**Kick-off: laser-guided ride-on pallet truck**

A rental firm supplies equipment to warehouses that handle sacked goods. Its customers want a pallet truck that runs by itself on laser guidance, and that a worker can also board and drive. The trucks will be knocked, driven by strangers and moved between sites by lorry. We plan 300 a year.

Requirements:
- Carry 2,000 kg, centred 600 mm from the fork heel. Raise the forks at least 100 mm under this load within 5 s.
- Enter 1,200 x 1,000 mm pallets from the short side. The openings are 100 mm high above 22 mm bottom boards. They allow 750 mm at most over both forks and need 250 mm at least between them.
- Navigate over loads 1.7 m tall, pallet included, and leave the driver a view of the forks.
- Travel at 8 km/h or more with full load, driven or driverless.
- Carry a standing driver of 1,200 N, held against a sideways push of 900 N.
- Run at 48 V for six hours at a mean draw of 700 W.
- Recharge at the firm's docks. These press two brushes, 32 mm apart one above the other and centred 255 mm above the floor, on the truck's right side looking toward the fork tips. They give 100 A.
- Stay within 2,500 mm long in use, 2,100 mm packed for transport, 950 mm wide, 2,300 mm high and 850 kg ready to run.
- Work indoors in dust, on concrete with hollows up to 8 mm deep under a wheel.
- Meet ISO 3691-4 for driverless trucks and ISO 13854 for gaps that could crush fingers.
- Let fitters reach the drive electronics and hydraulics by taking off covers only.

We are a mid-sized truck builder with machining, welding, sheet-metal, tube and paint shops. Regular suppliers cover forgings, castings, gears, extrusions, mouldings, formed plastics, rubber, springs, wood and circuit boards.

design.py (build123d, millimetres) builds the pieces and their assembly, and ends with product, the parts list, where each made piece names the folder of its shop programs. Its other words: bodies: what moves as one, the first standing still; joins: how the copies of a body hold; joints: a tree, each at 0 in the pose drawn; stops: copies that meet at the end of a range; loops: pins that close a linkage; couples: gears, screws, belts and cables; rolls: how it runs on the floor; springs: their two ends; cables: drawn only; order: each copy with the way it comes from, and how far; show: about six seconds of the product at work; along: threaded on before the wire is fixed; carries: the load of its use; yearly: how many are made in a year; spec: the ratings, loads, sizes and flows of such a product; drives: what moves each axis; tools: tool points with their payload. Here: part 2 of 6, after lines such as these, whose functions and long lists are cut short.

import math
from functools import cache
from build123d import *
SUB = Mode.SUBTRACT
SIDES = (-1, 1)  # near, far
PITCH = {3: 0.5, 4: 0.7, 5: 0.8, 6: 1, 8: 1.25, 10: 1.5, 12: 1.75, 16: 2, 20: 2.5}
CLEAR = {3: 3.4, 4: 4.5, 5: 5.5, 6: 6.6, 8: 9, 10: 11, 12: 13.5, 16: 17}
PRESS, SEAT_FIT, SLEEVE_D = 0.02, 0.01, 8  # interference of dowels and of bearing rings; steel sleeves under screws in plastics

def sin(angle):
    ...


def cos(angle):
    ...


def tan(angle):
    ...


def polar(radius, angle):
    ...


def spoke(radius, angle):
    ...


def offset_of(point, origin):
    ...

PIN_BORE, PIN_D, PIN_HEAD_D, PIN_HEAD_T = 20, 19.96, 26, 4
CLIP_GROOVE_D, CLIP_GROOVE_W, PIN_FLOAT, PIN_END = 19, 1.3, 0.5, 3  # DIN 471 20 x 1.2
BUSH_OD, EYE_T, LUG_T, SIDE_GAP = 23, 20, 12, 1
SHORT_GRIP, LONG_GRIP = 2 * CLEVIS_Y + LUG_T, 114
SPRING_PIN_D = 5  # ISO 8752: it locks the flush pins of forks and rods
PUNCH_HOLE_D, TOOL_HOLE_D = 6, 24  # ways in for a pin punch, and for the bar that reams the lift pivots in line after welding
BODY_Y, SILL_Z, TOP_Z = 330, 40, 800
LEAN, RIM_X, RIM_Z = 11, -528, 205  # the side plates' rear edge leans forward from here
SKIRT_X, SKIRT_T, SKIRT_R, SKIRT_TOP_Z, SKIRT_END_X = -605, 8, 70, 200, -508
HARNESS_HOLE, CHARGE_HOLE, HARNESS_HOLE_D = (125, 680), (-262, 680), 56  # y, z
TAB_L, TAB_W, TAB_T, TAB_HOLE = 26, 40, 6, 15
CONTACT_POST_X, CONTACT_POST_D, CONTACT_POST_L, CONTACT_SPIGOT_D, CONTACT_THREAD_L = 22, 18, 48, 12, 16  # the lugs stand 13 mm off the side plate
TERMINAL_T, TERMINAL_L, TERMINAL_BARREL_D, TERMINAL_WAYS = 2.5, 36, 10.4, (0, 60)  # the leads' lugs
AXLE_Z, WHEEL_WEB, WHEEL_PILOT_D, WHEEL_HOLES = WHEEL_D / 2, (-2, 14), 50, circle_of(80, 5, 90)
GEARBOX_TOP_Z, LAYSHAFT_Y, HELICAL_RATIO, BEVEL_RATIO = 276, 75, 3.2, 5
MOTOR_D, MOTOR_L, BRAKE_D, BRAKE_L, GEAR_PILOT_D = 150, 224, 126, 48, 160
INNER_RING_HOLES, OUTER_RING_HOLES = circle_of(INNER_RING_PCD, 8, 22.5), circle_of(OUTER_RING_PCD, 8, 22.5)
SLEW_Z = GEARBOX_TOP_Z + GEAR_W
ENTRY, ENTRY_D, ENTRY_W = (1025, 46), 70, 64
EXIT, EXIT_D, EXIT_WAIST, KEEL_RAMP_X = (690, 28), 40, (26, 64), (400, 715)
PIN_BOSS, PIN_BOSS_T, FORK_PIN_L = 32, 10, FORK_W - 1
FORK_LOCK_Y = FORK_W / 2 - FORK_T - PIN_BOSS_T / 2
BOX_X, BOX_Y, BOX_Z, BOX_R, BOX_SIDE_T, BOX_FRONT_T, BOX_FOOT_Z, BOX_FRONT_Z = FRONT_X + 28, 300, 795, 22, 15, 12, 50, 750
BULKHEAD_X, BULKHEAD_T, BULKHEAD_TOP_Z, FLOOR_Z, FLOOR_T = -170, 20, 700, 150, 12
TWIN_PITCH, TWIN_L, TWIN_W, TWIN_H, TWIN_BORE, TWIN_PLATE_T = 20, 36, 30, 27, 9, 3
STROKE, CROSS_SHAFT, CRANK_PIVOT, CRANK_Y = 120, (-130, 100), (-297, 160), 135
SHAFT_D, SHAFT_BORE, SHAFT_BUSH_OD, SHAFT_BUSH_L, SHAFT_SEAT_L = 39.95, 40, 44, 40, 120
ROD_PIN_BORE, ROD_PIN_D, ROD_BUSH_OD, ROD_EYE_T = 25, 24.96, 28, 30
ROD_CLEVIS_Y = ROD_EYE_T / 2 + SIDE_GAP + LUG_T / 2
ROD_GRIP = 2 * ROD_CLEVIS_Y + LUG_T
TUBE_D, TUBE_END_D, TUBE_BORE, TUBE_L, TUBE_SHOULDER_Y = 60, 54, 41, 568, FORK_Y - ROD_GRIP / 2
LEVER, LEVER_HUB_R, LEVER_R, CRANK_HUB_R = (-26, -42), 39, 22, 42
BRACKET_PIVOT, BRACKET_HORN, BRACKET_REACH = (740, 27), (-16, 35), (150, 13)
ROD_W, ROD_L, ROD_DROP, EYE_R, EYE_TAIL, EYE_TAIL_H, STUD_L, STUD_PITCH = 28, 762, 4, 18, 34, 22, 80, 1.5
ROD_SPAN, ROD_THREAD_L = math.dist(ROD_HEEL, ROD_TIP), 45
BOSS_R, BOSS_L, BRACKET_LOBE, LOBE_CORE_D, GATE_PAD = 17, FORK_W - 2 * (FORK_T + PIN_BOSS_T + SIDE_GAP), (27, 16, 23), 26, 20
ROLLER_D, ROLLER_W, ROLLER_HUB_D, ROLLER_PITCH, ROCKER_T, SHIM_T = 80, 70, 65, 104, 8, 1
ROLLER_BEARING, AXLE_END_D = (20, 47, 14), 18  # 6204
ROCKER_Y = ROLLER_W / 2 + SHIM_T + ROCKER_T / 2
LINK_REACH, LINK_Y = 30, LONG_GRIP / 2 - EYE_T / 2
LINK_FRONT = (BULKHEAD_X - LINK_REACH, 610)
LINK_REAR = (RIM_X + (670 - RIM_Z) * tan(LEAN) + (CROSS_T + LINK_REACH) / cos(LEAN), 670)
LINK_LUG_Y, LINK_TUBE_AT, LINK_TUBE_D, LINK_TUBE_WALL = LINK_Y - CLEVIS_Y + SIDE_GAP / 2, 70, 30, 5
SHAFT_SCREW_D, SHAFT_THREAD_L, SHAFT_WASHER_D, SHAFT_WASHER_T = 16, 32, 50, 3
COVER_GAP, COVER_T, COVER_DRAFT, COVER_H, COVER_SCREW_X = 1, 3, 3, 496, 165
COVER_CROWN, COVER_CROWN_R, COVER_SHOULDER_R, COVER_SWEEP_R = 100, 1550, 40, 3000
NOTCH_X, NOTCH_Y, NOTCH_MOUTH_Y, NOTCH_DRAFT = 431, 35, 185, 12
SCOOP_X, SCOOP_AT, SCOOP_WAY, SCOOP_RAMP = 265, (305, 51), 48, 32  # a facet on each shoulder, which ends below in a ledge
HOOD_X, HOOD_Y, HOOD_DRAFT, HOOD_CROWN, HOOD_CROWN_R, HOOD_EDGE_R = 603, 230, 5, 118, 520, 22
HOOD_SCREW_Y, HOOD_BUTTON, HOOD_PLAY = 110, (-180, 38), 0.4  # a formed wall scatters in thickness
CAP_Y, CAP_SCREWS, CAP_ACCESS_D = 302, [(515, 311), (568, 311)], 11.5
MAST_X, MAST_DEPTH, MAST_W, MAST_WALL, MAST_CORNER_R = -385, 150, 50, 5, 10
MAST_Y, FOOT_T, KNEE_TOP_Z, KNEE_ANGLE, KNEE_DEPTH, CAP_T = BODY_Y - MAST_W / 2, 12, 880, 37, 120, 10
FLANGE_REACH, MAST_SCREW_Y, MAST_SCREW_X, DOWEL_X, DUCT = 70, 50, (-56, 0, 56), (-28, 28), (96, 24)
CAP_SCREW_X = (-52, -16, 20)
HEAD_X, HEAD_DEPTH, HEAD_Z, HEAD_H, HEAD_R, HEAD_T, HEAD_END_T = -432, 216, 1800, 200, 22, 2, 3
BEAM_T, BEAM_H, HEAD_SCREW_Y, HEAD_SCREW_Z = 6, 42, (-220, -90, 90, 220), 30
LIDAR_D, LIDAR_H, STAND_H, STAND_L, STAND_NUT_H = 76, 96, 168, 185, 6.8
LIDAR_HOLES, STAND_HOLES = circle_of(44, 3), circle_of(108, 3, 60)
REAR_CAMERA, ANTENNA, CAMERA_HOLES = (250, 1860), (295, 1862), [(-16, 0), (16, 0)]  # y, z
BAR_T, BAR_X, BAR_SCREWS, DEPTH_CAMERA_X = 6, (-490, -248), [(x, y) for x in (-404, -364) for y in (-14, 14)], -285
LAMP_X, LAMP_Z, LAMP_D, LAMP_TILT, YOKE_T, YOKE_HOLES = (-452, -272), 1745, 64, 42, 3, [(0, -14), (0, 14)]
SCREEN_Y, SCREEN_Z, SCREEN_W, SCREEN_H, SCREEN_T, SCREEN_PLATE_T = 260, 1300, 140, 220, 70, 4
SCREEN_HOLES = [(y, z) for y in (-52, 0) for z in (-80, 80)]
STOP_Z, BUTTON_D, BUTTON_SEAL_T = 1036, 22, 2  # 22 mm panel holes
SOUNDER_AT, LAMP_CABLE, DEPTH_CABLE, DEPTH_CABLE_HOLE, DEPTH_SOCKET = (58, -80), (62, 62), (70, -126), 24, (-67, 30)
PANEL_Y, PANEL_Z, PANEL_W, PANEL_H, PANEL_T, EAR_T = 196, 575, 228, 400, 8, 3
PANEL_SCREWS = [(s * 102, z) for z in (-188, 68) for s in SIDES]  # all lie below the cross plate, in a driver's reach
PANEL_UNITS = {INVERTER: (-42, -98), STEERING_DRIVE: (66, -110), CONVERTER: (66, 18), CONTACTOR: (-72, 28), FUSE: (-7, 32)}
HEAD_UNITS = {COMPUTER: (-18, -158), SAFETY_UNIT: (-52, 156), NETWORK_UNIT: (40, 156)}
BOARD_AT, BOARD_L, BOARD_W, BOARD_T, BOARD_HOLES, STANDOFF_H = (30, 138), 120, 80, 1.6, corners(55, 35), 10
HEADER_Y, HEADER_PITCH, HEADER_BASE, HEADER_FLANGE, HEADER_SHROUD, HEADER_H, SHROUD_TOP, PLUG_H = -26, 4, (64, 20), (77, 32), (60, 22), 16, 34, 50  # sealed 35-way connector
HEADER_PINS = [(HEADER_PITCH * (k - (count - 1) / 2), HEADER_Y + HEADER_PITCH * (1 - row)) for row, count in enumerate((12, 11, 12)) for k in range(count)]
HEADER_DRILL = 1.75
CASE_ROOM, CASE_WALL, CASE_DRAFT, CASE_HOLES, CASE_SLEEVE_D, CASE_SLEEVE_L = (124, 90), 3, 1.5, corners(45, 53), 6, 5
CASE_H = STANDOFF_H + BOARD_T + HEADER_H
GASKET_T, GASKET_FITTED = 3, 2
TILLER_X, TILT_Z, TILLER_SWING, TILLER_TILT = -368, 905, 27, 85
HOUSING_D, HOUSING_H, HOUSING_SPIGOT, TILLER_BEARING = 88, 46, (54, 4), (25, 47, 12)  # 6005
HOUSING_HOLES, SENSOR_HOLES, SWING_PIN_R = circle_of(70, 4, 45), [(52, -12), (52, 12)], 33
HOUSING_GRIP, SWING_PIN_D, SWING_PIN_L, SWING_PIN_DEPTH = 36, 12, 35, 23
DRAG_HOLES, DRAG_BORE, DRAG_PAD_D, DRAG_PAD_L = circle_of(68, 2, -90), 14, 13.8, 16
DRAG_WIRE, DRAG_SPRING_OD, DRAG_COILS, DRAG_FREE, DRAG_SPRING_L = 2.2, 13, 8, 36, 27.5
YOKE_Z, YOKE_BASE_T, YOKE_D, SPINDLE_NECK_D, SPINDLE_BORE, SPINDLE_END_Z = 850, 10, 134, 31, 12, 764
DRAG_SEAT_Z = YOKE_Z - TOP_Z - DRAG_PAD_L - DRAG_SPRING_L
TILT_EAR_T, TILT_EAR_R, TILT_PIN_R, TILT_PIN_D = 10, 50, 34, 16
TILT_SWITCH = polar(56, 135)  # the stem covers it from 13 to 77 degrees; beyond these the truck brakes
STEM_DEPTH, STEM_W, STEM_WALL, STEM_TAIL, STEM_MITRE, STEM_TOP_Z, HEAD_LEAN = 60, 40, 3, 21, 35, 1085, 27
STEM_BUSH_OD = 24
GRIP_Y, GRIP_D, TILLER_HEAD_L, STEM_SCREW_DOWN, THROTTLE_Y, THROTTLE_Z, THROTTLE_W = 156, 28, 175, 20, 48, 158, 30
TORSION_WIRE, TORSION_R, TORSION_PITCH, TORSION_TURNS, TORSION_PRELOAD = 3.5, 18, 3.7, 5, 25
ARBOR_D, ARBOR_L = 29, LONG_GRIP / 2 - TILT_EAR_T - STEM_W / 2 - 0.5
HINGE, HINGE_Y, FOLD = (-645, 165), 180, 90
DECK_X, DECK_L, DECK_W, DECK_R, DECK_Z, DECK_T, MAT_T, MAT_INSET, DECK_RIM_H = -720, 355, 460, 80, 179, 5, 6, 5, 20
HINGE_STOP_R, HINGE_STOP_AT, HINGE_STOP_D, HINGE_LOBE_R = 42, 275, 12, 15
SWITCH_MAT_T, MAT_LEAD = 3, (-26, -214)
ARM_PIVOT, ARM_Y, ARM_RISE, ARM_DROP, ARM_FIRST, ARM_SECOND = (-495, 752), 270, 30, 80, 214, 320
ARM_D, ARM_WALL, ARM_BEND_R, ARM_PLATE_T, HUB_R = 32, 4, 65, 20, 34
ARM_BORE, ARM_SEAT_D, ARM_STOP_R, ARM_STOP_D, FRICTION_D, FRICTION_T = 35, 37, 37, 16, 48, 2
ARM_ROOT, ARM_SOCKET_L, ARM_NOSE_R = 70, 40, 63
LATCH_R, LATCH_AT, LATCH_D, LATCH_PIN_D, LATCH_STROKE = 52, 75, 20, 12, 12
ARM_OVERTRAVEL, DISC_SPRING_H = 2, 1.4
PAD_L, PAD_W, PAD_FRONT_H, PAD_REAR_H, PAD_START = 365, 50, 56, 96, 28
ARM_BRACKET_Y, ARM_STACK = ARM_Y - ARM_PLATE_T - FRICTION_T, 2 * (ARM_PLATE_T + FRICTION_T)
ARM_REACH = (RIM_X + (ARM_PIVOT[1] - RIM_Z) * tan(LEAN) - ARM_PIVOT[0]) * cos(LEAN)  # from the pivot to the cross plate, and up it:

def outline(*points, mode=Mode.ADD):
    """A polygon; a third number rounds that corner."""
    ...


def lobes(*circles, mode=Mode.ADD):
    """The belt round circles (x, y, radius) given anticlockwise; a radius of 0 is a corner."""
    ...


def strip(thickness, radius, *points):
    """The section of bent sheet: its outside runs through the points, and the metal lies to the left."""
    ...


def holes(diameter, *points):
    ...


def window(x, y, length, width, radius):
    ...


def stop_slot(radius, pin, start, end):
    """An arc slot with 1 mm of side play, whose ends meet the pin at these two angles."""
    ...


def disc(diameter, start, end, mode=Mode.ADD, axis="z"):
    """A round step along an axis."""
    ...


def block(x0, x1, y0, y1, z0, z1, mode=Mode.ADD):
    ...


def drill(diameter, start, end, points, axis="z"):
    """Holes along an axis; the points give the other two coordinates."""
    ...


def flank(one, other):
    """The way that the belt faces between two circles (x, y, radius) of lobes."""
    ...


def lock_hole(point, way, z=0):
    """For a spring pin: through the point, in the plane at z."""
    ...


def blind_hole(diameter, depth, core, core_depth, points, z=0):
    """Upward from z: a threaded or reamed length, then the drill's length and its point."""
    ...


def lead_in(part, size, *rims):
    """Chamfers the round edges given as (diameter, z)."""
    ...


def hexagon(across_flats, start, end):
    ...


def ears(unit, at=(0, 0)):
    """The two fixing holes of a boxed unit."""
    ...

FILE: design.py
# ---------------------------------------------------------------- lift linkage


def cross_tube(seat):
    with BuildPart() as tube:
        disc(TUBE_END_D, -TUBE_L / 2, TUBE_L / 2)
        disc(TUBE_D, -TUBE_SHOULDER_Y, TUBE_SHOULDER_Y)
        disc(TUBE_BORE, -TUBE_L / 2, TUBE_L / 2, SUB)
        for s in SIDES:
            disc(seat, s * TUBE_L / 2, s * (TUBE_L / 2 - SHAFT_SEAT_L), SUB)
    return tube.part


@cache
def make_cross_tube():
    """Both bush seats are finished in line after welding."""
    with BuildPart() as tube:
        add(cross_tube(SHAFT_BUSH_OD))
        for turn in (0, 180):
            with Locations(Rot(turn, 0, 0)):
                blind_hole(SHAFT_BUSH_OD, SHAFT_SEAT_L + 3.5, SHAFT_BUSH_OD - 0.3, SHAFT_SEAT_L + 4, [(0, 0)], -TUBE_L / 2)
    return tube.part


@cache
def make_cross_shaft():
    half = BOX_Y + 0.25
    with BuildPart() as shaft:
        disc(SHAFT_D, -half, half)
        lead_in(shaft, 1, (SHAFT_D, -half), (SHAFT_D, half))
        for turn in (0, 180):
            with Locations(Rot(turn, 0, 0)):
                blind_hole(SHAFT_SCREW_D, SHAFT_THREAD_L, SHAFT_SCREW_D - PITCH[SHAFT_SCREW_D], SHAFT_THREAD_L + 6, [(0, 0)], -half)
    return shaft.part


@cache
def make_crank_arm():
    end = offset_of(CRANK_PIVOT, CROSS_SHAFT)
    with BuildPart() as arm:
        with BuildSketch():
            lobes((0, 0, CRANK_HUB_R), (*end, 21))
            holes(TUBE_D + 0.4, (0, 0))
            holes(BUSH_OD, end)
        extrude(amount=EYE_T / 2, both=True)
    return arm.part


LEVER_LOBES = ((0, 0, LEVER_HUB_R), (*LEVER, LEVER_R))
LEVER_LOCK_WAY = flank(*LEVER_LOBES[::-1])


@cache
def make_crank_lever():
    with BuildPart() as lever:
        with BuildSketch():
            lobes(*LEVER_LOBES)
            holes(TUBE_END_D + 0.4, (0, 0))
            holes(ROD_PIN_BORE, LEVER)
        extrude(amount=LUG_T / 2, both=True)
        lock_hole(LEVER, LEVER_LOCK_WAY)
    return lever.part


@cache
def make_rod_eye():
    with BuildPart() as eye:
        with BuildSketch():
            lobes((0, 0, EYE_R), (EYE_TAIL, -EYE_TAIL_H / 2, 0), (EYE_TAIL, EYE_TAIL_H / 2, 0))
            holes(ROD_BUSH_OD, (0, 0))
        extrude(amount=ROD_EYE_T / 2, both=True)
    return eye.part


@cache
def make_rod_stud():
    """The adjuster that levels the forks: M20 x 1.5."""
    with BuildPart() as stud:
        disc(20, 0, STUD_L)
        lead_in(stud, 1.2, (20, STUD_L))
    return stud.part


@cache
def make_push_rod():
    """Square bar: it carries 35 kN as the rated load leaves the floor, and would buckle at 135."""
    with BuildPart() as rod:
        with BuildSketch():
            Rectangle(ROD_W, ROD_W)
        extrude(amount=ROD_L)
        blind_hole(20, ROD_THREAD_L, 20 - STUD_PITCH, ROD_THREAD_L + 6, [(0, 0)])
    return rod.part


BRACKET_WEB = ((0, 0, BOSS_R), BRACKET_LOBE)
BRACKET_CHEEK = ((0, 0, BOSS_R), (*BRACKET_REACH, 18), BRACKET_LOBE)
BRACKET_LUG = (*BRACKET_WEB, (*BRACKET_HORN, EYE_R))
HORN_LOCK_WAY = flank(*BRACKET_LUG[1:])


@cache
def bracket_casting():
    layers = [(BRACKET_WEB, 0), (BRACKET_LUG, ROD_GRIP / 2 - LUG_T), (BRACKET_WEB, ROD_GRIP / 2), (BRACKET_CHEEK, LONG_GRIP / 2 - LUG_T), (None, LONG_GRIP / 2)]
    with BuildPart() as casting:
        disc(2 * BOSS_R - 1, -BOSS_L / 2, BOSS_L / 2)
        for (shape, inner), (_, outer) in zip(layers, layers[1:]):
            with BuildSketch() as layer:
                lobes(*shape)
            for z in (inner, -outer):
                extrude(Pos(0, 0, z) * layer.sketch, amount=outer - inner)
        x, y, radius = BRACKET_LOBE  # a flat pad on top takes the gate
        block(x - GATE_PAD / 2, x + GATE_PAD / 2, y, y + radius, -GATE_PAD / 2, GATE_PAD / 2)
        drill(LOBE_CORE_D, -BOSS_L / 2, BOSS_L / 2, [(x, y)])
        disc(BUSH_OD - 4, -BOSS_L / 2, BOSS_L / 2, SUB)
    return casting.part


@cache
def make_roller_bracket():
    with BuildPart() as bracket:
        add(bracket_casting())
        disc(BUSH_OD, -BOSS_L / 2, BOSS_L / 2, SUB)
        drill(PIN_BORE, -BOSS_L / 2, BOSS_L / 2, [BRACKET_REACH])
        drill(ROD_PIN_BORE, -BOSS_L / 2, BOSS_L / 2, [BRACKET_HORN])
        lock_hole(BRACKET_HORN, HORN_LOCK_WAY, ROD_CLEVIS_Y)
    return bracket.part


@cache
def make_rocker_plate():
    with BuildPart() as plate:
        with BuildSketch():
            SlotCenterToCenter(ROLLER_PITCH, 38)
            holes(BUSH_OD, (0, 0))
            holes(AXLE_END_D, *[(s * ROLLER_PITCH / 2, 0) for s in SIDES])
        extrude(amount=ROCKER_T / 2, both=True)
    return plate.part


@cache
def make_roller_axle():
    end, shoulder, fit = ROCKER_Y + ROCKER_T / 2, ROLLER_W / 2 - ROLLER_BEARING[2], AXLE_END_D + 2 * PRESS
    journal = ROLLER_BEARING[0] + SEAT_FIT
    with BuildPart() as axle:
        disc(fit, -end, end)
        disc(journal, ROCKER_T - end, end - ROCKER_T)
        disc(25, -shoulder, shoulder)
        lead_in(axle, 0.8, (fit, -end), (fit, end))
        lead_in(axle, 0.4, (journal, ROCKER_T - end), (journal, end - ROCKER_T))
    return axle.part


@cache
def make_roller_hub():
    seat, depth = ROLLER_BEARING[1] - SEAT_FIT, ROLLER_BEARING[2]
    half = ROLLER_W / 2
    with BuildPart() as hub:
        disc(ROLLER_HUB_D, -half, half)
        disc(41, -half, half, SUB)
        for s in SIDES:
            disc(seat, s * half, s * (half - depth), SUB)
        lead_in(hub, 0.8, (seat, -half), (seat, half))
    return hub.part


@cache
def make_roller_tyre():
    half = ROLLER_W / 2
    with BuildPart() as tyre:
        with BuildSketch(Plane.XZ):
            hub, edge = ROLLER_HUB_D / 2, ROLLER_D / 2 - half * tan(0.6)  # crowned, which is also its draft
            outline((hub, -half), (edge, -half, 2), (ROLLER_D / 2, 0), (edge, half, 2), (hub, half))
        revolve(axis=Axis.Z)
    return tyre.part


@cache
def make_entry_roller():
    with BuildPart() as roller:
        disc(30, -BOSS_L / 2, BOSS_L / 2)
        disc(ENTRY_D, -ENTRY_W / 2, ENTRY_W / 2)
        disc(PIN_BORE + 0.3, -BOSS_L / 2, BOSS_L / 2, SUB)
        lead_in(roller, 2, (ENTRY_D, -ENTRY_W / 2), (ENTRY_D, ENTRY_W / 2))
    return roller.part


@cache
def make_exit_roller():
    """Its waist clears the push rod."""
    waist, width = EXIT_WAIST
    with BuildPart() as roller:
        disc(waist, -BOSS_L / 2, BOSS_L / 2)
        for s in SIDES:
            disc(EXIT_D, s * width / 2, s * BOSS_L / 2)
        disc(PIN_BORE + 0.3, -BOSS_L / 2, BOSS_L / 2, SUB)
    return roller.part


@cache
def make_link_arm():
    length = math.dist(LINK_REAR, LINK_FRONT)
    with BuildPart() as arm:
        with BuildSketch():
            lobes((0, 0, 21), (length, 0, 21))
            holes(BUSH_OD, (0, 0), (length, 0))
        extrude(amount=EYE_T / 2, both=True)
    return arm.part


@cache
def make_link_tube():
    half = LINK_Y - EYE_T / 2
    with BuildPart() as tube:
        disc(LINK_TUBE_D, -half, half)
        disc(LINK_TUBE_D - 2 * LINK_TUBE_WALL, -half, half, SUB)
        drill(4, 0, LINK_TUBE_D, [(0, 0)], "x")  # vent for welding
    return tube.part


def pin(grip):
    """A headed pin with a circlip groove; the shank points to -z."""
    groove = -grip - PIN_FLOAT
    end = groove - CLIP_GROOVE_W - PIN_END
    with BuildPart() as part:
        disc(PIN_HEAD_D, 0, PIN_HEAD_T)
        disc(CLIP_GROOVE_D, end, 0)
        disc(PIN_D, groove, -CLIP_GROOVE_W)
        disc(PIN_D, end, end + PIN_END)
        lead_in(part, 0.8, (PIN_D, end), (PIN_HEAD_D, PIN_HEAD_T))
    return part.part


@cache
def make_short_pin():
    return pin(SHORT_GRIP)


@cache
def make_long_pin():
    return pin(LONG_GRIP)


def flush_pin(diameter, length, lock):
    """A plain pin with a cross hole for its spring pin."""
    with BuildPart() as part:
        disc(diameter, -length / 2, length / 2)
        lead_in(part, 0.8, (diameter, -length / 2), (diameter, length / 2))
        lock_hole((0, 0), 90, lock)
    return part.part


@cache
def make_fork_pin():
    return flush_pin(PIN_D, FORK_PIN_L, FORK_LOCK_Y)


@cache
def make_rod_pin():
    return flush_pin(ROD_PIN_D, ROD_GRIP, ROD_CLEVIS_Y)


# ---------------------------------------------------------------- covers


def blend_walls(form, walls, radius):
    """Rounds the edge where the given walls meet the rest of a form, above its base."""
    rims = [e for face in walls for e in face.edges()]
    fillet([e for e in rims if sum(e.is_same(other) for other in rims) == 1 and e.bounding_box().max.Z > 0], radius)


@cache
def drive_cover_form(grow):
    """The inside of the red cover, or with grow its outside: a crowned face, cut back by the notched top wall and the shoulders' facets."""
    foot, middle, back = -40, COVER_H / 2, grow - COVER_T
    half = BODY_Y + back / cos(COVER_DRAFT)
    with BuildSketch(Plane.YZ.offset(middle)) as section:
        outline(*[(s * (half - z * tan(COVER_DRAFT)), z) for s, z in ((-1, foot), (1, foot), (1, 150), (-1, 150))])
        with Locations((0, COVER_CROWN - COVER_CROWN_R)):
            Circle(COVER_CROWN_R + grow, mode=Mode.INTERSECT)
        fillet(section.vertices().filter_by(lambda v: v.Y > 0), COVER_SHOULDER_R + grow)
    sweep_axis = Axis((middle, 0, -COVER_SWEEP_R), (0, 1, 0))
    with BuildPart() as walls:
        with BuildSketch(Plane.XY.offset(-10)):
            notch = [(COVER_H, -NOTCH_MOUTH_Y), (NOTCH_X, -NOTCH_Y), (NOTCH_X, NOTCH_Y), (COVER_H, NOTCH_MOUTH_Y)]
            outline((-60, -400), (COVER_H, -400), *notch, (COVER_H, 400), (-60, 400))
            offset(amount=back / cos(NOTCH_DRAFT), kind=Kind.INTERSECTION)
        extrude(amount=125)
        draft(walls.faces().filter_by(Axis.Z, reverse=True), Plane.XY, NOTCH_DRAFT)
        for y, radius in ((NOTCH_Y, 60 - grow), (NOTCH_MOUTH_Y, 60 + grow)):
            fillet([e for e in walls.edges() if e.bounding_box().size.Z > 100 and abs(abs(e.center().Y) - y) < 20], radius)
    with BuildPart() as form:
        revolve(section.sketch.rotate(sweep_axis, -7), sweep_axis, 14)
        add(walls.part, mode=Mode.INTERSECT)
        blend_walls(form, [f for f in form.faces() if f.normal_at().X > 0.5], 12 + grow)
        for s in SIDES:
            across = Vector(0, -sin(SCOOP_WAY), s * cos(SCOOP_WAY))
            with BuildSketch(Plane((SCOOP_X, s * SCOOP_AT[0], SCOOP_AT[1]), x_dir=(1, 0, 0), z_dir=across)):
                with Locations((back * tan(SCOOP_RAMP / 2), back)):
                    outline((0, 0, 20 - back), (COVER_H, 0), (COVER_H, 40), (-40 / tan(SCOOP_RAMP), 40))
            extrude(amount=70, both=True, mode=SUB)
            blend_walls(form, [f for f in form.faces() if abs(f.normal_at().dot(across)) < 1e-6 and f.normal_at().Z > 0], 3 + grow)
    return form.part


@cache
def hood_form(grow):
    """The inside of the dark hood, or with grow its outside: an upright bulge that reaches into the notch."""
    slope = (COVER_H - NOTCH_X) / (NOTCH_MOUTH_Y - NOTCH_Y)
    low, side = NOTCH_X + 3, NOTCH_X + 3 + (HOOD_Y - NOTCH_Y) * slope
    crown = Plane((520 + HOOD_CROWN_R * sin(LEAN), 0, HOOD_CROWN - HOOD_CROWN_R * cos(LEAN)), z_dir=(cos(LEAN), 0, sin(LEAN)))
    with BuildPart() as form:
        with BuildSketch(Plane.XY.offset(-10)):
            outline((low, -NOTCH_Y), (side, -HOOD_Y), (HOOD_X, -HOOD_Y), (HOOD_X, HOOD_Y), (side, HOOD_Y), (low, NOTCH_Y))
            offset(amount=(grow - COVER_T) / cos(HOOD_DRAFT), kind=Kind.INTERSECTION)
        extrude(amount=165)
        draft(form.faces().filter_by(Axis.Z, reverse=True), Plane.XY, HOOD_DRAFT)
        for y, radius in ((NOTCH_Y, 60), (HOOD_Y, 30)):
            fillet([e for e in form.edges() if e.bounding_box().size.Z > 100 and abs(abs(e.center().Y) - y) < 25], radius + grow)
        with Locations(crown):
            Cylinder(HOOD_CROWN_R + grow, 600, mode=Mode.INTERSECT)
        fillet(max(form.faces(), key=lambda f: f.normal_at().Z).edges(), HOOD_EDGE_R + grow)
    return form.part


def cover_wall(side, depth, z):
    """On the red cover's side wall at its screw, facing outward."""
    y = BODY_Y - depth - (z + 1) * tan(COVER_DRAFT)
    return Location(Plane((COVER_SCREW_X, side * y, z), x_dir=(0, -side * sin(COVER_DRAFT), cos(COVER_DRAFT)), z_dir=(0, side * cos(COVER_DRAFT), sin(COVER_DRAFT))))


def hood_wall(y, z):
    """On the outside of the hood's top wall, facing outward."""
    return Location(Plane((HOOD_X - z * tan(HOOD_DRAFT), y, z), x_dir=(-sin(HOOD_DRAFT), 0, cos(HOOD_DRAFT)), z_dir=(cos(HOOD_DRAFT), 0, sin(HOOD_DRAFT))))


COVER_SCREWS = [cover_wall(s, 0, TAB_HOLE - COVER_GAP + 0.5) for s in SIDES]
HOOD_SCREWS = [hood_wall(s * HOOD_SCREW_Y, TAB_HOLE - COVER_GAP + 0.75) for s in SIDES]


@cache
def make_drive_cover():
    with BuildPart() as cover:
        add(drive_cover_form(COVER_T))
        add(drive_cover_form(0), mode=SUB)
        block(0, 600, -400, 400, 0, 200, Mode.INTERSECT)
        with Locations(*COVER_SCREWS):
            disc(SLEEVE_D + 0.2, -6, 2, SUB)
    return cover.part


@cache
def make_hood():
    with BuildPart() as hood:
        add(hood_form(COVER_T))
        add(hood_form(0), mode=SUB)
        block(400, 700, -300, 300, 0, 200, Mode.INTERSECT)
        with Locations(*HOOD_SCREWS):
            disc(SLEEVE_D + 0.2, -6, 2, SUB)
        with Locations(hood_wall(*HOOD_BUTTON)):
            disc(BUTTON_D + 0.3, -6, 2, SUB)
    return hood.part


@cache
def cap_form(inset):
    """The outside of a corner cap, or with an inset its inside; it tapers toward the side of the truck."""
    low, high = COVER_H + 4 + inset, HOOD_X - 8 - inset
    with BuildPart() as form:
        with BuildSketch(Plane.XZ.offset(-CAP_Y)):
            outline((low, 0.9 * inset, 4 - inset), (high, 0.9 * inset, 4 - inset), (high - 8, 30, 20 - inset), (high - 42 + inset, 92 - inset, 18 - inset), (low, 74 - inset, 12 - inset))
        with BuildSketch(Plane.XZ.offset(inset - BODY_Y)):
            foot = 0.9 * inset + 0.4
            outline((low + 0.5, foot, 4 - inset), (high - 6, foot, 4 - inset), (high - 16, 22, 16 - inset), (high - 50 + inset, 62 - inset, 14 - inset), (low + 0.5, 50 - inset, 10 - inset))
        loft(ruled=True)
    return form.part


@cache
def make_far_corner_cap():
    """Shields the guard arm's pivot nut."""
    with BuildPart() as cap:
        add(cap_form(0))
        add(cap_form(COVER_T), mode=SUB)
        drill(SLEEVE_D + 0.3, 0, 2 * COVER_T, CAP_SCREWS)
        drill(CAP_ACCESS_D, 3 * COVER_T, 100, CAP_SCREWS)
    return cap.part


@cache
def make_near_corner_cap():
    with BuildPart() as cap:
        add(make_far_corner_cap())
        mirror(about=Plane.XZ, mode=Mode.REPLACE)
    return cap.part


# ---------------------------------------------------------------- mast and head


def box_section(depth, width, wall, radius):
    RectangleRounded(depth, width, radius)
    RectangleRounded(depth - 2 * wall, width - 2 * wall, radius - wall, mode=SUB)


def mast_flange_outline(length, bore, screws):
    """A foot or cap round the upright's axis; its screws stand toward -y."""
    outline((-length / 2, -FLANGE_REACH, 10), (length / 2, -FLANGE_REACH, 10), (length / 2, MAST_W / 2), (-length / 2, MAST_W / 2))
    window(0, -3, *DUCT, 10)
    holes(bore, *[(x, -MAST_SCREW_Y) for x in screws])


@cache
def make_mast_foot():
    with BuildPart() as foot:
        with BuildSketch():
            mast_flange_outline(MAST_DEPTH + 6, CLEAR[10], MAST_SCREW_X)
            holes(8.1, *[(x, -MAST_SCREW_Y) for x in DOWEL_X])
        extrude(amount=FOOT_T)
    return foot.part


@cache
def make_mast_cap():
    with BuildPart() as cap:
        with BuildSketch():
            mast_flange_outline(MAST_DEPTH, 10, CAP_SCREW_X)
        extrude(amount=CAP_T)
    return cap.part


KNEE_L = (KNEE_TOP_Z - TOP_Z - FOOT_T) / cos(KNEE_ANGLE)


@cache
def make_mast_knee():
    """Cranks the upright forward onto the frame; both ends are mitred alike."""
    with BuildPart() as knee:
        with BuildSketch():
            box_section(KNEE_DEPTH, MAST_W, MAST_WALL, MAST_CORNER_R)
        extrude(amount=2 * KNEE_L, both=True)
        for z, keep in ((0, Keep.TOP), (KNEE_L, Keep.BOTTOM)):
            split(bisect_by=Plane((0, 0, z), z_dir=(sin(KNEE_ANGLE), 0, cos(KNEE_ANGLE))), keep=keep)
    return knee.part


UPRIGHT_L = HEAD_Z - CAP_T - KNEE_TOP_Z


def upright(side):
    with BuildPart() as tube:
        with BuildSketch():
            box_section(MAST_DEPTH, MAST_W, MAST_WALL, MAST_CORNER_R)
        extrude(amount=UPRIGHT_L)
        drill(BUTTON_D, 0, side * MAST_W, [(0, STOP_Z - KNEE_TOP_Z)], "y")  # M22 x 1.5
        if side > 0:  # the screen's cable
            drill(16, -MAST_DEPTH, 0, [(0, SCREEN_Z - KNEE_TOP_Z)], "x")
    return tube.part


@cache
def make_near_upright():
    return upright(-1)


@cache
def make_far_upright():
    return upright(1)


@cache
def make_screen_plate():
    with BuildPart() as plate:
        with BuildSketch():
            RectangleRounded(SCREEN_W, SCREEN_H, 8)
            holes(CLEAR[5], *SCREEN_HOLES)
            holes(20, (MAST_Y - SCREEN_Y, 0))
        extrude(amount=-SCREEN_PLATE_T)
    return plate.part


BEAM_HALF = HEAD_DEPTH / 2 - HEAD_T - 0.2


@cache
def make_head_beam():
    """Joins the uprights, and carries the computer, the lidar's stand and the lamps."""
    mast = MAST_X - HEAD_X
    with BuildPart() as beam:
        with BuildSketch(Plane.XZ):
            strip(BEAM_T, BEAM_T, (-BEAM_HALF, BEAM_H), (-BEAM_HALF, 0), (BEAM_HALF, 0), (BEAM_HALF, BEAM_H))
        extrude(amount=BODY_Y - HEAD_END_T - 1, both=True)
        with BuildSketch():
            with Locations(*[(mast - 6, s * (MAST_Y - 3)) for s in SIDES]):
                RectangleRounded(DUCT[0] - 12, DUCT[1], 10)
        extrude(amount=BEAM_T, mode=SUB)
        drill(CLEAR[10], 0, BEAM_T, [(mast + x, s * (MAST_Y - MAST_SCREW_Y)) for x in CAP_SCREW_X for s in SIDES])
        drill(CLEAR[6], 0, BEAM_T, [(x - HEAD_X, y) for x, y in BAR_SCREWS])
        drill(5, 0, BEAM_T, [p for unit, at in HEAD_UNITS.items() for p in ears(unit, at)])
        drill(8, 0, BEAM_T, STAND_HOLES)
        drill(BUTTON_D, 0, BEAM_T, [SOUNDER_AT])  # M22 x 1.5
        drill(14, 0, BEAM_T, [LAMP_CABLE])
        drill(DEPTH_CABLE_HOLE, 0, BEAM_T, [DEPTH_CABLE])  # passes an M12 plug
        drill(6, -BEAM_HALF, BEAM_HALF, [(y, HEAD_SCREW_Z) for y in HEAD_SCREW_Y], "x")
    return beam.part


@cache
def make_head_cover():
    half = HEAD_DEPTH / 2
    with BuildPart() as cover:
        with BuildSketch(Plane.XZ):
            strip(HEAD_T, HEAD_R - HEAD_T, (half, 1), (half, HEAD_H), (-half, HEAD_H), (-half, 1))
        extrude(amount=BODY_Y, both=True)
        disc(LIDAR_D + 4, HEAD_H - HEAD_T, HEAD_H, SUB)
        drill(CLEAR[6], -half, half, [(y, HEAD_SCREW_Z) for y in HEAD_SCREW_Y], "x")
        drill(CLEAR[8], 0, half, [(s * ANTENNA[0], ANTENNA[1] - HEAD_Z) for s in SIDES], "x")
        drill(CLEAR[5], -half, 0, [(REAR_CAMERA[0] + y, REAR_CAMERA[1] - HEAD_Z) for y, _ in CAMERA_HOLES], "x")
        drill(14, -half, 0, [(REAR_CAMERA[0], REAR_CAMERA[1] - HEAD_Z)], "x")
    return cover.part


@cache
def make_head_end():
    half, top = HEAD_DEPTH / 2 - HEAD_T, HEAD_H - HEAD_T
    with BuildPart() as end:
        with BuildSketch():
            outline((-half, 1), (half, 1), (half, top, HEAD_R - HEAD_T + 1), (-half, top, HEAD_R - HEAD_T + 1))
        extrude(amount=HEAD_END_T / 2, both=True)
    return end.part


@cache
def make_lidar_plate():
    """Is levelled between nuts on three studs that stand on the beam"""
    with BuildPart() as plate:
        with BuildSketch():
            lobes(*[(*hole, 14) for hole in STAND_HOLES])
            holes(CLEAR[8], *STAND_HOLES)
            holes(CLEAR[5], *LIDAR_HOLES)
            holes(20, (0, 0))
        extrude(amount=BEAM_T)
    return plate.part


@cache
def make_lamp_bar():
    """Carries both lamps below it, and the depth camera on its front end."""
    with BuildPart() as bar:
        with BuildSketch():
            outline((BAR_X[0], -40, 10), (BAR_X[1], -40, 10), (BAR_X[1], 40, 10), (BAR_X[0], 40, 10))
            holes(6, *BAR_SCREWS)
            holes(5, *[(x, y) for x in LAMP_X for _, y in YOKE_HOLES])
            holes(CLEAR[5], *[(DEPTH_CAMERA_X - 20, y) for y, _ in CAMERA_HOLES])
        extrude(amount=-BAR_T)
    return bar.part


@cache
def make_lamp_yoke():
    y, drop = LAMP_D / 2 + 2 + YOKE_T, LAMP_Z - HEAD_Z + BAR_T
    with BuildPart() as yoke:
        with BuildSketch(Plane.YZ):
            strip(YOKE_T, YOKE_T, (y, drop - 12), (y, 0), (-y, 0), (-y, drop - 12))
        extrude(amount=12, both=True)
        drill(CLEAR[5], -YOKE_T, 0, YOKE_HOLES)
        drill(CLEAR[5], -y, y, [(0, drop)], "y")
    return yoke.part


# ---------------------------------------------------------------- electrics


@cache
def make_electrical_plate():
    with BuildPart() as plate:
        with BuildSketch():
            RectangleRounded(PANEL_W, PANEL_H, 6)
            holes(HARNESS_HOLE_D + 6, (PANEL_Y - HARNESS_HOLE[0], HARNESS_HOLE[1] - PANEL_Z))
            holes(CLEAR[6], *PANEL_SCREWS)
            holes(5, *[(-x, y) for unit, at in PANEL_UNITS.items() for x, y in ears(unit, at)])
            holes(3, *[(-BOARD_AT[0] - x, BOARD_AT[1] + y) for x, y in BOARD_HOLES])
            holes(4, *[(-BOARD_AT[0] - x, BOARD_AT[1] + y) for x, y in CASE_HOLES])
        extrude(amount=PANEL_T)
    return plate.part


@cache
def make_io_board():
    with BuildPart() as board:
        with BuildSketch():
            Rectangle(BOARD_L, BOARD_W)
            holes(3.2, *BOARD_HOLES)
            holes(HEADER_DRILL, *HEADER_PINS)
        extrude(amount=BOARD_T)
    return board.part


def case_rim():
    RectangleRounded(*(size + 2 * CASE_WALL for size in CASE_ROOM), CASE_WALL + 3)
    with Locations(*[(x, y - math.copysign(4, y)) for x, y in CASE_HOLES]):
        SlotCenterToCenter(8, CASE_SLEEVE_D + 7, rotation=90)
    holes(CASE_SLEEVE_D + 0.4, *CASE_HOLES)
    window(0, 0, *CASE_ROOM, 3)


def case_body(wall):
    """The room under the board's cover, grown by a wall."""
    with BuildPart() as body:
        with BuildSketch():
            RectangleRounded(*(size + 2 * wall for size in CASE_ROOM), wall + 3)
        extrude(amount=CASE_H + wall, taper=CASE_DRAFT)
        fillet(body.edges().group_by(Axis.Z)[-1], wall + 1)
    return body.part


@cache
def make_board_cover():
    """Shuts the IO board in against the electrical plate; only the header's shroud looks out. Its origin is the middle of its rim."""
    outside, room = case_body(CASE_WALL), case_body(0)
    with BuildPart() as cover:
        add(outside)
        with BuildSketch():
            case_rim()
        extrude(amount=CASE_SLEEVE_L - GASKET_FITTED)
        add(room, mode=SUB)
        with BuildSketch():
            with Locations((0, HEADER_Y)):
                RectangleRounded(*(size + 2 for size in HEADER_SHROUD), 5)
        extrude(amount=CASE_H + CASE_WALL, mode=SUB)
    return cover.part


@cache
def make_cover_gasket():
    with BuildPart() as gasket:
        with BuildSketch():
            case_rim()
        extrude(amount=GASKET_T)
    return gasket.part


@cache
def make_header_gasket():
    with BuildPart() as gasket:
        with BuildSketch():
            RectangleRounded(*HEADER_FLANGE, 5)
            window(0, 0, *HEADER_SHROUD, 4)
        extrude(amount=GASKET_T)
    return gasket.part

# ---------------------------------------------------------------- tiller


@cache
def make_tiller_housing():
    seat, width = TILLER_BEARING[1] - PRESS, TILLER_BEARING[2]
    spigot, low = HOUSING_SPIGOT[0], -HOUSING_SPIGOT[1]
    with BuildPart() as housing:
        disc(HOUSING_D, 0, HOUSING_H)
        disc(spigot, low, 0)
        disc(42, low, HOUSING_H, SUB)
        disc(seat, low, low + width, SUB)
        disc(seat, HOUSING_H - width, HOUSING_H, SUB)
        lead_in(housing, 0.8, (seat, low), (seat, HOUSING_H), (spigot, low), (HOUSING_D, HOUSING_H))
        drill(CLEAR[6], 0, HOUSING_H, HOUSING_HOLES)
        drill(11, HOUSING_GRIP, HOUSING_H, HOUSING_HOLES)
        drill(DRAG_BORE, DRAG_SEAT_Z, HOUSING_H, DRAG_HOLES)
        with Locations(Rot(180, 0, 0)):
            blind_hole(SWING_PIN_D - PRESS, SWING_PIN_DEPTH, SWING_PIN_D - 0.2, SWING_PIN_DEPTH + 2, [(SWING_PIN_R, 0)], -HOUSING_H)
    return housing.part


@cache
def make_friction_pad():
    with BuildPart() as pad:
        disc(DRAG_PAD_D, 0, DRAG_PAD_L)
        lead_in(pad, 0.5, (DRAG_PAD_D, 0), (DRAG_PAD_D, DRAG_PAD_L))
    return pad.part


@cache
def make_friction_spring():
    return ring(DRAG_SPRING_OD - 2 * DRAG_WIRE, DRAG_SPRING_OD, DRAG_SPRING_L)


@cache
def make_tiller_spindle():
    """Hollow for the head's cable; its origin is the face on the upper bearing"""
    shoulder, journal = TOP_Z + HOUSING_H, TILLER_BEARING[0] + SEAT_FIT
    top, end, groove = YOKE_Z + YOKE_BASE_T - 3 - shoulder, SPINDLE_END_Z - shoulder, -HOUSING_H - HOUSING_SPIGOT[1] - 0.2
    with BuildPart() as spindle:
        disc(SPINDLE_NECK_D, 0, top)
        disc(23.9, end, 0)  # DIN 471 25 x 1.2
        disc(journal, groove, 0)
        disc(journal, end, groove - CLIP_GROOVE_W)
        disc(SPINDLE_BORE, end, top, SUB)
        lead_in(spindle, 0.8, (journal, end), (SPINDLE_NECK_D, top))
    return spindle.part


@cache
def make_yoke_base():
    with BuildPart() as base:
        with BuildSketch():
            Circle(YOKE_D / 2)
            holes(SPINDLE_NECK_D + 0.4, (0, 0))
            stop_slot(SWING_PIN_R, SWING_PIN_D, -TILLER_SWING, TILLER_SWING)
        extrude(amount=YOKE_BASE_T)
    return base.part


@cache
def make_yoke_ear():
    foot = YOKE_Z + YOKE_BASE_T - TILT_Z
    with BuildPart() as ear:
        with BuildSketch():
            lobes((-32, foot, 0), (32, foot, 0), (0, 0, TILT_EAR_R), (*TILT_SWITCH, 14), (0, 0, TILT_EAR_R))
            holes(PIN_BORE, (0, 0))
            holes(12, TILT_SWITCH)  # M12 x 1
            stop_slot(TILT_PIN_R, TILT_PIN_D, 90, 90 + TILLER_TILT)
        extrude(amount=TILT_EAR_T / 2, both=True)
    return ear.part


@cache
def make_tiller_stem():
    top = STEM_TOP_Z - TILT_Z
    with BuildPart() as stem:
        with BuildSketch(Plane.XY.offset(top)):
            box_section(STEM_DEPTH, STEM_W, STEM_WALL, 2 * STEM_WALL)
        extrude(amount=-top - STEM_DEPTH)
        split(bisect_by=Plane((0, 0, -STEM_TAIL), z_dir=(sin(STEM_MITRE), 0, cos(STEM_MITRE))))  # the short rear wall spares the cable
        for diameter, z in ((STEM_BUSH_OD, 0), (TILT_PIN_D - PRESS, TILT_PIN_R), (CLEAR[6], top - STEM_SCREW_DOWN)):
            drill(diameter, -STEM_W, STEM_W, [(0, z)], "y")
    return stem.part


@cache
def make_spring_arbor():
    with BuildPart() as arbor:
        disc(ARBOR_D, -ARBOR_L / 2, ARBOR_L / 2)
        disc(PIN_BORE + 0.3, -ARBOR_L / 2, ARBOR_L / 2, SUB)
    return arbor.part


# The spring's legs: one lies on the yoke's base, too long and flat to skid under the coil, the other behind the stop pin
TORSION_START, TORSION_ARM_L = -63, 34
TORSION_FOOT_L = (TILT_Z - YOKE_Z - YOKE_BASE_T + (TORSION_R + TORSION_WIRE / 2) * sin(TORSION_START)) / cos(TORSION_START)
TORSION_END = 90 - math.degrees(math.acos((TORSION_R + (TILT_PIN_D + TORSION_WIRE) / 2) / TILT_PIN_R))
TORSION_SWEEP = 360 * TORSION_TURNS + TORSION_END - TORSION_START
TORSION_H = TORSION_PITCH * TORSION_SWEEP / 360


def torsion_leg(angle, length, z):
    root = Vector(*polar(TORSION_R, angle), z)
    return root, root + spoke(length, angle + 90)


TORSION_LEGS = [torsion_leg(TORSION_START, -TORSION_FOOT_L, -TORSION_H / 2), torsion_leg(TORSION_END, TORSION_ARM_L, TORSION_H / 2)]


@cache
def make_tiller_spring():
    half = (TORSION_H + TORSION_WIRE) / 2
    with BuildPart() as spring:
        disc(2 * TORSION_R + TORSION_WIRE + 0.02, -half - 0.01, half + 0.01)
        disc(2 * TORSION_R - TORSION_WIRE - 0.02, -half - 0.01, half + 0.01, SUB)
        for root, tip in TORSION_LEGS:
            add(Solid.make_cylinder(TORSION_WIRE / 2, (tip - root).length, Plane(root, z_dir=tip - root)))
    return spring.part


# ---------------------------------------------------------------- platform and guard arms


@cache
def make_hinge_lug():
    reach = SKIRT_X - HINGE[0]
    with BuildPart() as plate:
        with BuildSketch():
            outline((reach, 24), (-60, 18, 16), (-60, -60, 56), (reach, -60))
            holes(PIN_BORE, (0, 0))
            stop_slot(HINGE_STOP_R, HINGE_STOP_D, HINGE_STOP_AT - FOLD, HINGE_STOP_AT)
        extrude(amount=LUG_T / 2, both=True)
    return plate.part


@cache
def make_platform_arm():
    top, end, stop = DECK_Z - HINGE[1], DECK_X - DECK_L + 45 - HINGE[0], polar(HINGE_STOP_R, HINGE_STOP_AT)
    with BuildPart() as arm:
        with BuildSketch():
            outline((0, top), (end, top), (end, top - 12), (-90, top - 36), (0, top - 36))
            lobes((0, 0, 21), (*stop, HINGE_LOBE_R))
            holes(BUSH_OD, (0, 0))
            holes(HINGE_STOP_D - PRESS, stop)
        extrude(amount=EYE_T / 2, both=True)
    return arm.part


def deck_corners(inset):
    half, rear = DECK_W / 2 - inset, inset - DECK_L
    return (-inset, -half, 12), (-inset, half, 12), (rear, half, DECK_R - inset), (rear, -half, DECK_R - inset)


@cache
def make_deck():
    with BuildPart() as deck:
        with BuildSketch():
            outline(*deck_corners(0))
            holes(10, MAT_LEAD)
        extrude(amount=DECK_T)
    return deck.part


@cache
def make_deck_rim():
    half = DECK_W / 2
    with BuildPart() as rim:
        with BuildSketch():
            strip(DECK_T, DECK_R - DECK_T, (-12, half), (-DECK_L, half), (-DECK_L, -half), (-12, -half))
        extrude(amount=-DECK_RIM_H)
    return rim.part


def deck_layer(thickness):
    with BuildPart() as mat:
        with BuildSketch():
            outline(*deck_corners(MAT_INSET))
        extrude(amount=thickness)
    return mat.part


@cache
def make_mat():
    return deck_layer(MAT_T)


@cache
def make_switch_mat():
    """Senses the rider"""
    return deck_layer(SWITCH_MAT_T)


@cache
def make_arm_bracket():
    """Its origin is the arm's pivot; the welded edge lies on the leaning cross plate. The latch rides on its sector until it drops in."""
    raised, folded, land = LATCH_AT + LEAN, LATCH_AT + LEAN + ARM_DROP, 15
    with BuildPart() as plate:
        with BuildSketch():
            lobes((ARM_REACH, -38, 0), (ARM_REACH, 38, 0), (*polar(LATCH_R, raised), land), (*polar(LATCH_R, folded), land), (0, 0, HUB_R))
            SlotArc(Edge.make_circle(LATCH_R, start_angle=raised, end_angle=folded), 2 * land)
            holes(LATCH_PIN_D + 0.2, polar(LATCH_R, raised))
            holes(ARM_SEAT_D, (0, 0))
            holes(ARM_STOP_D - PRESS, (ARM_STOP_R, 0))
        extrude(amount=ARM_PLATE_T / 2, both=True)
    return plate.part


ARM_WAY = 180 - ARM_RISE
ARM_ELBOW = polar(ARM_FIRST, ARM_WAY)


@cache
def make_arm_hub():
    """The tube is welded into its fork; the stop runs in its slot, the latch is screwed into its lobe, and its nose faces the switch while the arm is up."""
    tip, half, latch = ARM_ROOT + ARM_SOCKET_L, ARM_D / 2 + 0.1, polar(LATCH_R, LATCH_AT)
    with BuildPart() as hub:
        with BuildSketch():
            SlotArc(Edge.make_circle(ARM_STOP_R, start_angle=-LEAN - ARM_DROP, end_angle=ARM_OVERTRAVEL - LEAN), ARM_STOP_D + 21)
            lobes((0, 0, HUB_R), (*latch, LATCH_D))
            lobes((*polar(ARM_STOP_R, -LEAN), 16), (*polar(ARM_NOSE_R - 9, -LEAN), 9))
            with Locations(Rot(0, 0, ARM_WAY)):
                outline((0, 2 - HUB_R), (ARM_ROOT, -30), (tip, -26), (tip, -half), (ARM_ROOT, -half), (ARM_ROOT, half), (tip, half), (tip, 26), (ARM_ROOT, 30), (0, HUB_R - 2))
            holes(ARM_BORE, (0, 0))
            holes(LATCH_D, latch)  # M20 x 1.5
            stop_slot(ARM_STOP_R, ARM_STOP_D, -LEAN - ARM_DROP, ARM_OVERTRAVEL - LEAN)
        extrude(amount=ARM_PLATE_T / 2, both=True)
    return hub.part


@cache
def make_arm_tube():
    start = polar(ARM_ROOT, ARM_WAY)
    with BuildPart() as tube:
        with BuildLine() as path:
            FilletPolyline(start, ARM_ELBOW, (ARM_ELBOW[0] - ARM_SECOND, ARM_ELBOW[1]), radius=ARM_BEND_R)
        with BuildSketch(Plane((*start, 0), z_dir=(*polar(1, ARM_WAY), 0))):
            Circle(ARM_D / 2)
            holes(ARM_D - 2 * ARM_WALL, (0, 0))
        sweep(path=path.wire())
    return tube.part


PAD_BORE_L = ARM_SECOND - PAD_START + 1


@cache
def pad_form():
    """Swells toward the rear; its origin is where the tube enters."""
    front, rear = PAD_FRONT_H / 2, PAD_REAR_H / 2
    with BuildPart() as pad:
        with BuildSketch():
            outline((0, -front + 2, 19), (0, front - 2, 19), (-150, rear - 6, 200), (-PAD_L, rear, 28), (-PAD_L, -rear, 28), (-190, -rear + 8, 200))
        extrude(amount=PAD_W / 2, both=True)
        fillet(pad.edges().group_by(Axis.Z)[0] + pad.edges().group_by(Axis.Z)[-1], 16)
    return pad.part


@cache
def make_arm_pad():
    with BuildPart() as pad:
        add(pad_form())
        disc(ARM_D, -PAD_BORE_L, 1, SUB, "x")
    return pad.part


@cache
def make_arm_pivot():
    """Pressed into the bracket; the hub turns on its journal"""
    journal = ARM_STACK - 0.6
    with BuildPart() as stud:
        disc(ARM_SEAT_D + 7, -3, 0)
        disc(ARM_SEAT_D + 0.05, 0, ARM_PLATE_T - 0.5)
        disc(ARM_BORE - 0.1, 0, journal)
        disc(9.4, journal, journal + 3.5)
        disc(12, journal + 3.5, journal + 22)  # M12
        lead_in(stud, 1, (12, journal + 22), (ARM_BORE - 0.1, journal))
        lead_in(stud, 0.5, (ARM_SEAT_D + 0.05, ARM_PLATE_T - 0.5))
    return stud.part


@cache
def make_friction_washer():
    with BuildPart() as washer:
        disc(FRICTION_D, 0, FRICTION_T)
        disc(ARM_BORE + 0.3, 0, FRICTION_T, SUB)
    return washer.part


# ---------------------------------------------------------------- standard parts


@cache
def cap_screw(d, length):
    """ISO 4762"""
    head, key = {3: (5.5, 2.5), 4: (7, 3), 5: (8.5, 4), 6: (10, 5), 8: (13, 6), 10: (16, 8), 12: (18, 10), 16: (24, 14)}[d]
    with BuildPart() as screw:
        disc(head, 0, d)
        disc(d, -length, 0)
        lead_in(screw, d / 10, (head, d))
        add(hexagon(key, 0.45 * d, d), mode=SUB)
    return screw.part


@cache
def button_screw(length):
    """ISO 7380 M6"""
    with BuildPart() as screw:
        with BuildSketch(Plane.XZ):
            outline((0, -length), (3, -length), (3, 0), (5.25, 0), (5.25, 0.5), (4.2, 2.1), (2.5, 3.3), (0, 3.3))
        revolve(axis=Axis.Z)
        add(hexagon(4, 1.2, 3.3), mode=SUB)
    return screw.part


@cache
def hexagon_screw(length):
    """ISO 4017 M6"""
    with BuildPart() as screw:
        add(hexagon(10, 0, 4))
        disc(6, -length, 0)
    return screw.part


@cache
def make_contact_screw():
    """ISO 10642 M6 x 30"""
    with BuildPart() as screw:
        with BuildSketch(Plane.XZ):
            outline((0, -30), (3, -30), (3, -3.72), (6.72, 0), (0, 0))
        revolve(axis=Axis.Z)
        add(hexagon(4, -2.5, 0), mode=SUB)
    return screw.part


@cache
def nut(d, across_flats, height, collar=0):
    with BuildPart() as part:
        add(hexagon(across_flats, 0, height))
        if collar:
            disc(0.92 * across_flats, height, height + collar)
        disc(d, 0, height + collar, SUB)
    return part.part


@cache
def ring(bore, outside, width):
    """A washer, shim, bush or bearing ring."""
    with BuildPart() as part:
        disc(outside, 0, width)
        disc(bore, 0, width, SUB)
    return part.part


@cache
def dowel(d, length):
    """ISO 2338"""
    with BuildPart() as part:
        disc(d, 0, length)
        lead_in(part, d / 10, (d, 0), (d, length))
    return part.part


@cache
def circlip(groove, outside):
    """DIN 471, at its mean width"""
    with BuildPart() as clip:
        with BuildSketch():
            Circle(outside / 2)
            holes(groove, (0, 0))
            outline((0, -0.5), (outside, -0.5), (outside, 0.5), (0, 0.5), mode=SUB)
        extrude(amount=1.2)
    return clip.part


@cache
def grommet(hole, wall):
    """Its groove takes a wall from z = 0 down."""
    with BuildPart() as part:
        disc(hole + 5, 0, 2)
        disc(hole, -wall, 0)
        disc(hole + 1.6, -wall - 2, -wall)
        disc(hole - 6, -wall - 2, 2, SUB)
    return part.part


@cache
def spring_pin(length):
    """ISO 8752, along x"""
    with BuildPart() as part:
        disc(SPRING_PIN_D, -length / 2, length / 2, axis="x")
        disc(SPRING_PIN_D - 2, -length / 2, length / 2, SUB, "x")
    return part.part


@cache
def make_cable_lug():
    """DIN 46235, 25 mm2 for M8"""
    with BuildPart() as terminal:
        with BuildSketch():
            Circle(9)
            outline((0, -5), (16, -5), (16, 5), (0, 5))
            holes(8.4, (0, 0))
        extrude(amount=TERMINAL_T)
        with Locations((0, 0, 5)):
            disc(TERMINAL_BARREL_D, 14, TERMINAL_L, axis="x")
    return terminal.part


@cache
def make_terminal_boot():
    """Is pushed over screw, lug and post; its nose laps the sleeve on the lug's barrel"""
    half = TERMINAL_BARREL_D / 2 + 1
    with BuildPart() as boot:
        disc(CONTACT_POST_D + 5, -11, 15)
        lead_in(boot, 1.5, (CONTACT_POST_D + 5, 15))
        block(0, 24, -half - 2, half + 2, -3, 13.5)
        disc(CONTACT_POST_D - 0.4, -11, 13, SUB)
        block(0, 24, -half, half, -11, 11.5, SUB)
    return boot.part


@cache
def make_blanking_plug():
    with BuildPart() as plug:
        disc(TOOL_HOLE_D + 3, 0, 1.2)
        disc(TOOL_HOLE_D - 1, -10, 0)
        lead_in(plug, 0.8, (TOOL_HOLE_D + 3, 1.2), (TOOL_HOLE_D - 1, -10))
        for z in (-3, -5.5, -8):
            disc(TOOL_HOLE_D + 1.2, z, z + 1)
        disc(TOOL_HOLE_D - 6, -10, 0, SUB)
    return plug.part


@cache
def make_cable_clamp():
    """DIN 3015-3, both halves as they are drawn shut"""
    with BuildPart() as clamp:
        with BuildSketch():
            Rectangle(TWIN_L, TWIN_W)
            holes(CLEAR[6], (0, 0))
        extrude(amount=TWIN_H)
        drill(TWIN_BORE, -TWIN_W, TWIN_W, [(s * TWIN_PITCH / 2, TWIN_H / 2) for s in SIDES], "y")
    return clamp.part


@cache
def make_clamp_plate():
    with BuildPart() as plate:
        with BuildSketch():
            RectangleRounded(TWIN_L - 2, TWIN_W, 3)
            holes(CLEAR[6], (0, 0))
        extrude(amount=TWIN_PLATE_T)
    return plate.part


@cache
def make_edge_trim():
    """Grips the bulkhead's top edge under the leads"""
    half = BULKHEAD_T / 2 + 2
    with BuildPart() as trim:
        with BuildSketch(Plane.XZ):
            outline((-half, -12), (half, -12), (half, 3, 3), (-half, 3, 3))
        extrude(amount=TWIN_PITCH + 6, both=True)
        block(-BULKHEAD_T / 2, BULKHEAD_T / 2, -TWIN_L, TWIN_L, -12, 0, SUB)
    return trim.part


@cache
def make_io_header():
    """Stands on the board; the barb on its shroud takes the plug's latch"""
    side = HEADER_SHROUD[1] / 2
    with BuildPart() as header:
        for size, radius, start, end in ((HEADER_BASE, 3, 0, HEADER_H), (HEADER_FLANGE, 5, HEADER_H - 4, HEADER_H), (HEADER_SHROUD, 4, HEADER_H, SHROUD_TOP)):
            with BuildSketch(Plane.XY.offset(start)):
                RectangleRounded(*size, radius)
            extrude(amount=end - start)
        with BuildSketch(Plane.XY.offset(SHROUD_TOP)):
            RectangleRounded(*(size - 4 for size in HEADER_SHROUD), 2)
        extrude(amount=HEADER_H - SHROUD_TOP, mode=SUB)
        block(-4, 4, side, side + 0.7, SHROUD_TOP - 6, SHROUD_TOP - 3)
    return header.part


@cache
def make_io_plug():
    side = HEADER_SHROUD[1] / 2
    with BuildPart() as plug:
        for grow, radius, start, end in ((-4.2, 2, HEADER_H + 1, SHROUD_TOP), (0, 4, SHROUD_TOP, PLUG_H)):
            with BuildSketch(Plane.XY.offset(start)):
                RectangleRounded(*(size + grow for size in HEADER_SHROUD), radius)
            extrude(amount=end - start)
        block(-5, 5, side, side + 2.4, PLUG_H - 3, PLUG_H)  # the latch: root, arm and hook
        block(-5, 5, side + 0.9, side + 2.4, SHROUD_TOP - 9, PLUG_H)
        block(-5, 5, side + 0.1, side + 2.4, SHROUD_TOP - 9, SHROUD_TOP - 6.1)
    return plug.part


@cache
def make_levelling_stud():
    with BuildPart() as rod:
        disc(8, -STAND_L, 0)
    return rod.part


@cache
def make_standoff():
    with BuildPart() as standoff:
        add(hexagon(5.5, 0, STANDOFF_H))
        disc(3, -6, 0)
        disc(3, STANDOFF_H - 7, STANDOFF_H, SUB)
    return standoff.part


# ---------------------------------------------------------------- drive unit, on the steering axis at the floor

HELICAL_Z, CASE_Y, CASE_LOW_Z = (242, 260), (46, 122), 236
MOTOR_TOP_Z = GEARBOX_TOP_Z + MOTOR_L
MOTOR_TERMINAL = (-72, 0, MOTOR_TOP_Z + 24)


@cache
def make_traction_gearbox():
    with BuildPart() as case:
        with BuildSketch(Plane.XZ.offset(-CASE_Y[0])):
            lobes((0, AXLE_Z, 62), (44, CASE_LOW_Z, 0), (-44, CASE_LOW_Z, 0))
        extrude(amount=CASE_Y[0] - CASE_Y[1])
        with BuildSketch(Plane.XY.offset(CASE_LOW_Z)):
            lobes((0, 0, 102), (0, LAYSHAFT_Y, 65))
        extrude(amount=GEARBOX_TOP_Z - CASE_LOW_Z)
        with BuildSketch(Plane.XY.offset(250)):  # the lug that meets the stop posts
            outline(polar(90, 165), polar(168, 165), polar(170, 180), polar(168, 195), polar(90, 195))
        extrude(amount=12)
        disc(GEAR_PILOT_D - 0.1, GEARBOX_TOP_Z, SLEW_Z + 8)  # centres the ring gear and the slewing ring
        disc(MOTOR_D, GEARBOX_TOP_Z, SLEW_Z + 8, SUB)
        lead_in(case, 1, (GEAR_PILOT_D - 0.1, SLEW_Z + 8))
        disc(40, HELICAL_Z[0] - 2, GEARBOX_TOP_Z, SUB)
        with Locations((0, LAYSHAFT_Y)):
            disc(118, HELICAL_Z[0] - 2, HELICAL_Z[1] + 2, SUB)
            disc(24.1, 180, HELICAL_Z[0], SUB)
            disc(38, AXLE_Z, 186, SUB)
        with Locations((0, 0, AXLE_Z)):
            disc(108, CASE_Y[0] + 10, CASE_Y[1] - 10, SUB, "y")
            disc(40.1, CASE_Y[0], CASE_Y[1] - 4, SUB, "y")
        drill(8, GEARBOX_TOP_Z - 13, GEARBOX_TOP_Z, INNER_RING_HOLES)
    return case.part


@cache
def make_traction_layshaft():
    """Helical wheel above, bevel pinion below."""
    with BuildPart() as shaft:
        disc(114, *HELICAL_Z)
        disc(24, 183, HELICAL_Z[0])
        disc(32, 152, 183)
    return shaft.part


@cache
def make_traction_output():
    """Crown wheel, axle and wheel flange."""
    with BuildPart() as shaft:
        disc(100, LAYSHAFT_Y + 17, LAYSHAFT_Y + 33, axis="y")
        disc(40, WHEEL_WEB[1], CASE_Y[1] - 5, axis="y")
        disc(106, WHEEL_WEB[1], WHEEL_WEB[1] + 24, axis="y")
        disc(WHEEL_PILOT_D - 0.1, WHEEL_WEB[0], WHEEL_WEB[1], axis="y")
        drill(12, WHEEL_WEB[1], WHEEL_WEB[1] + 24, WHEEL_HOLES, "y")
    return shaft.part
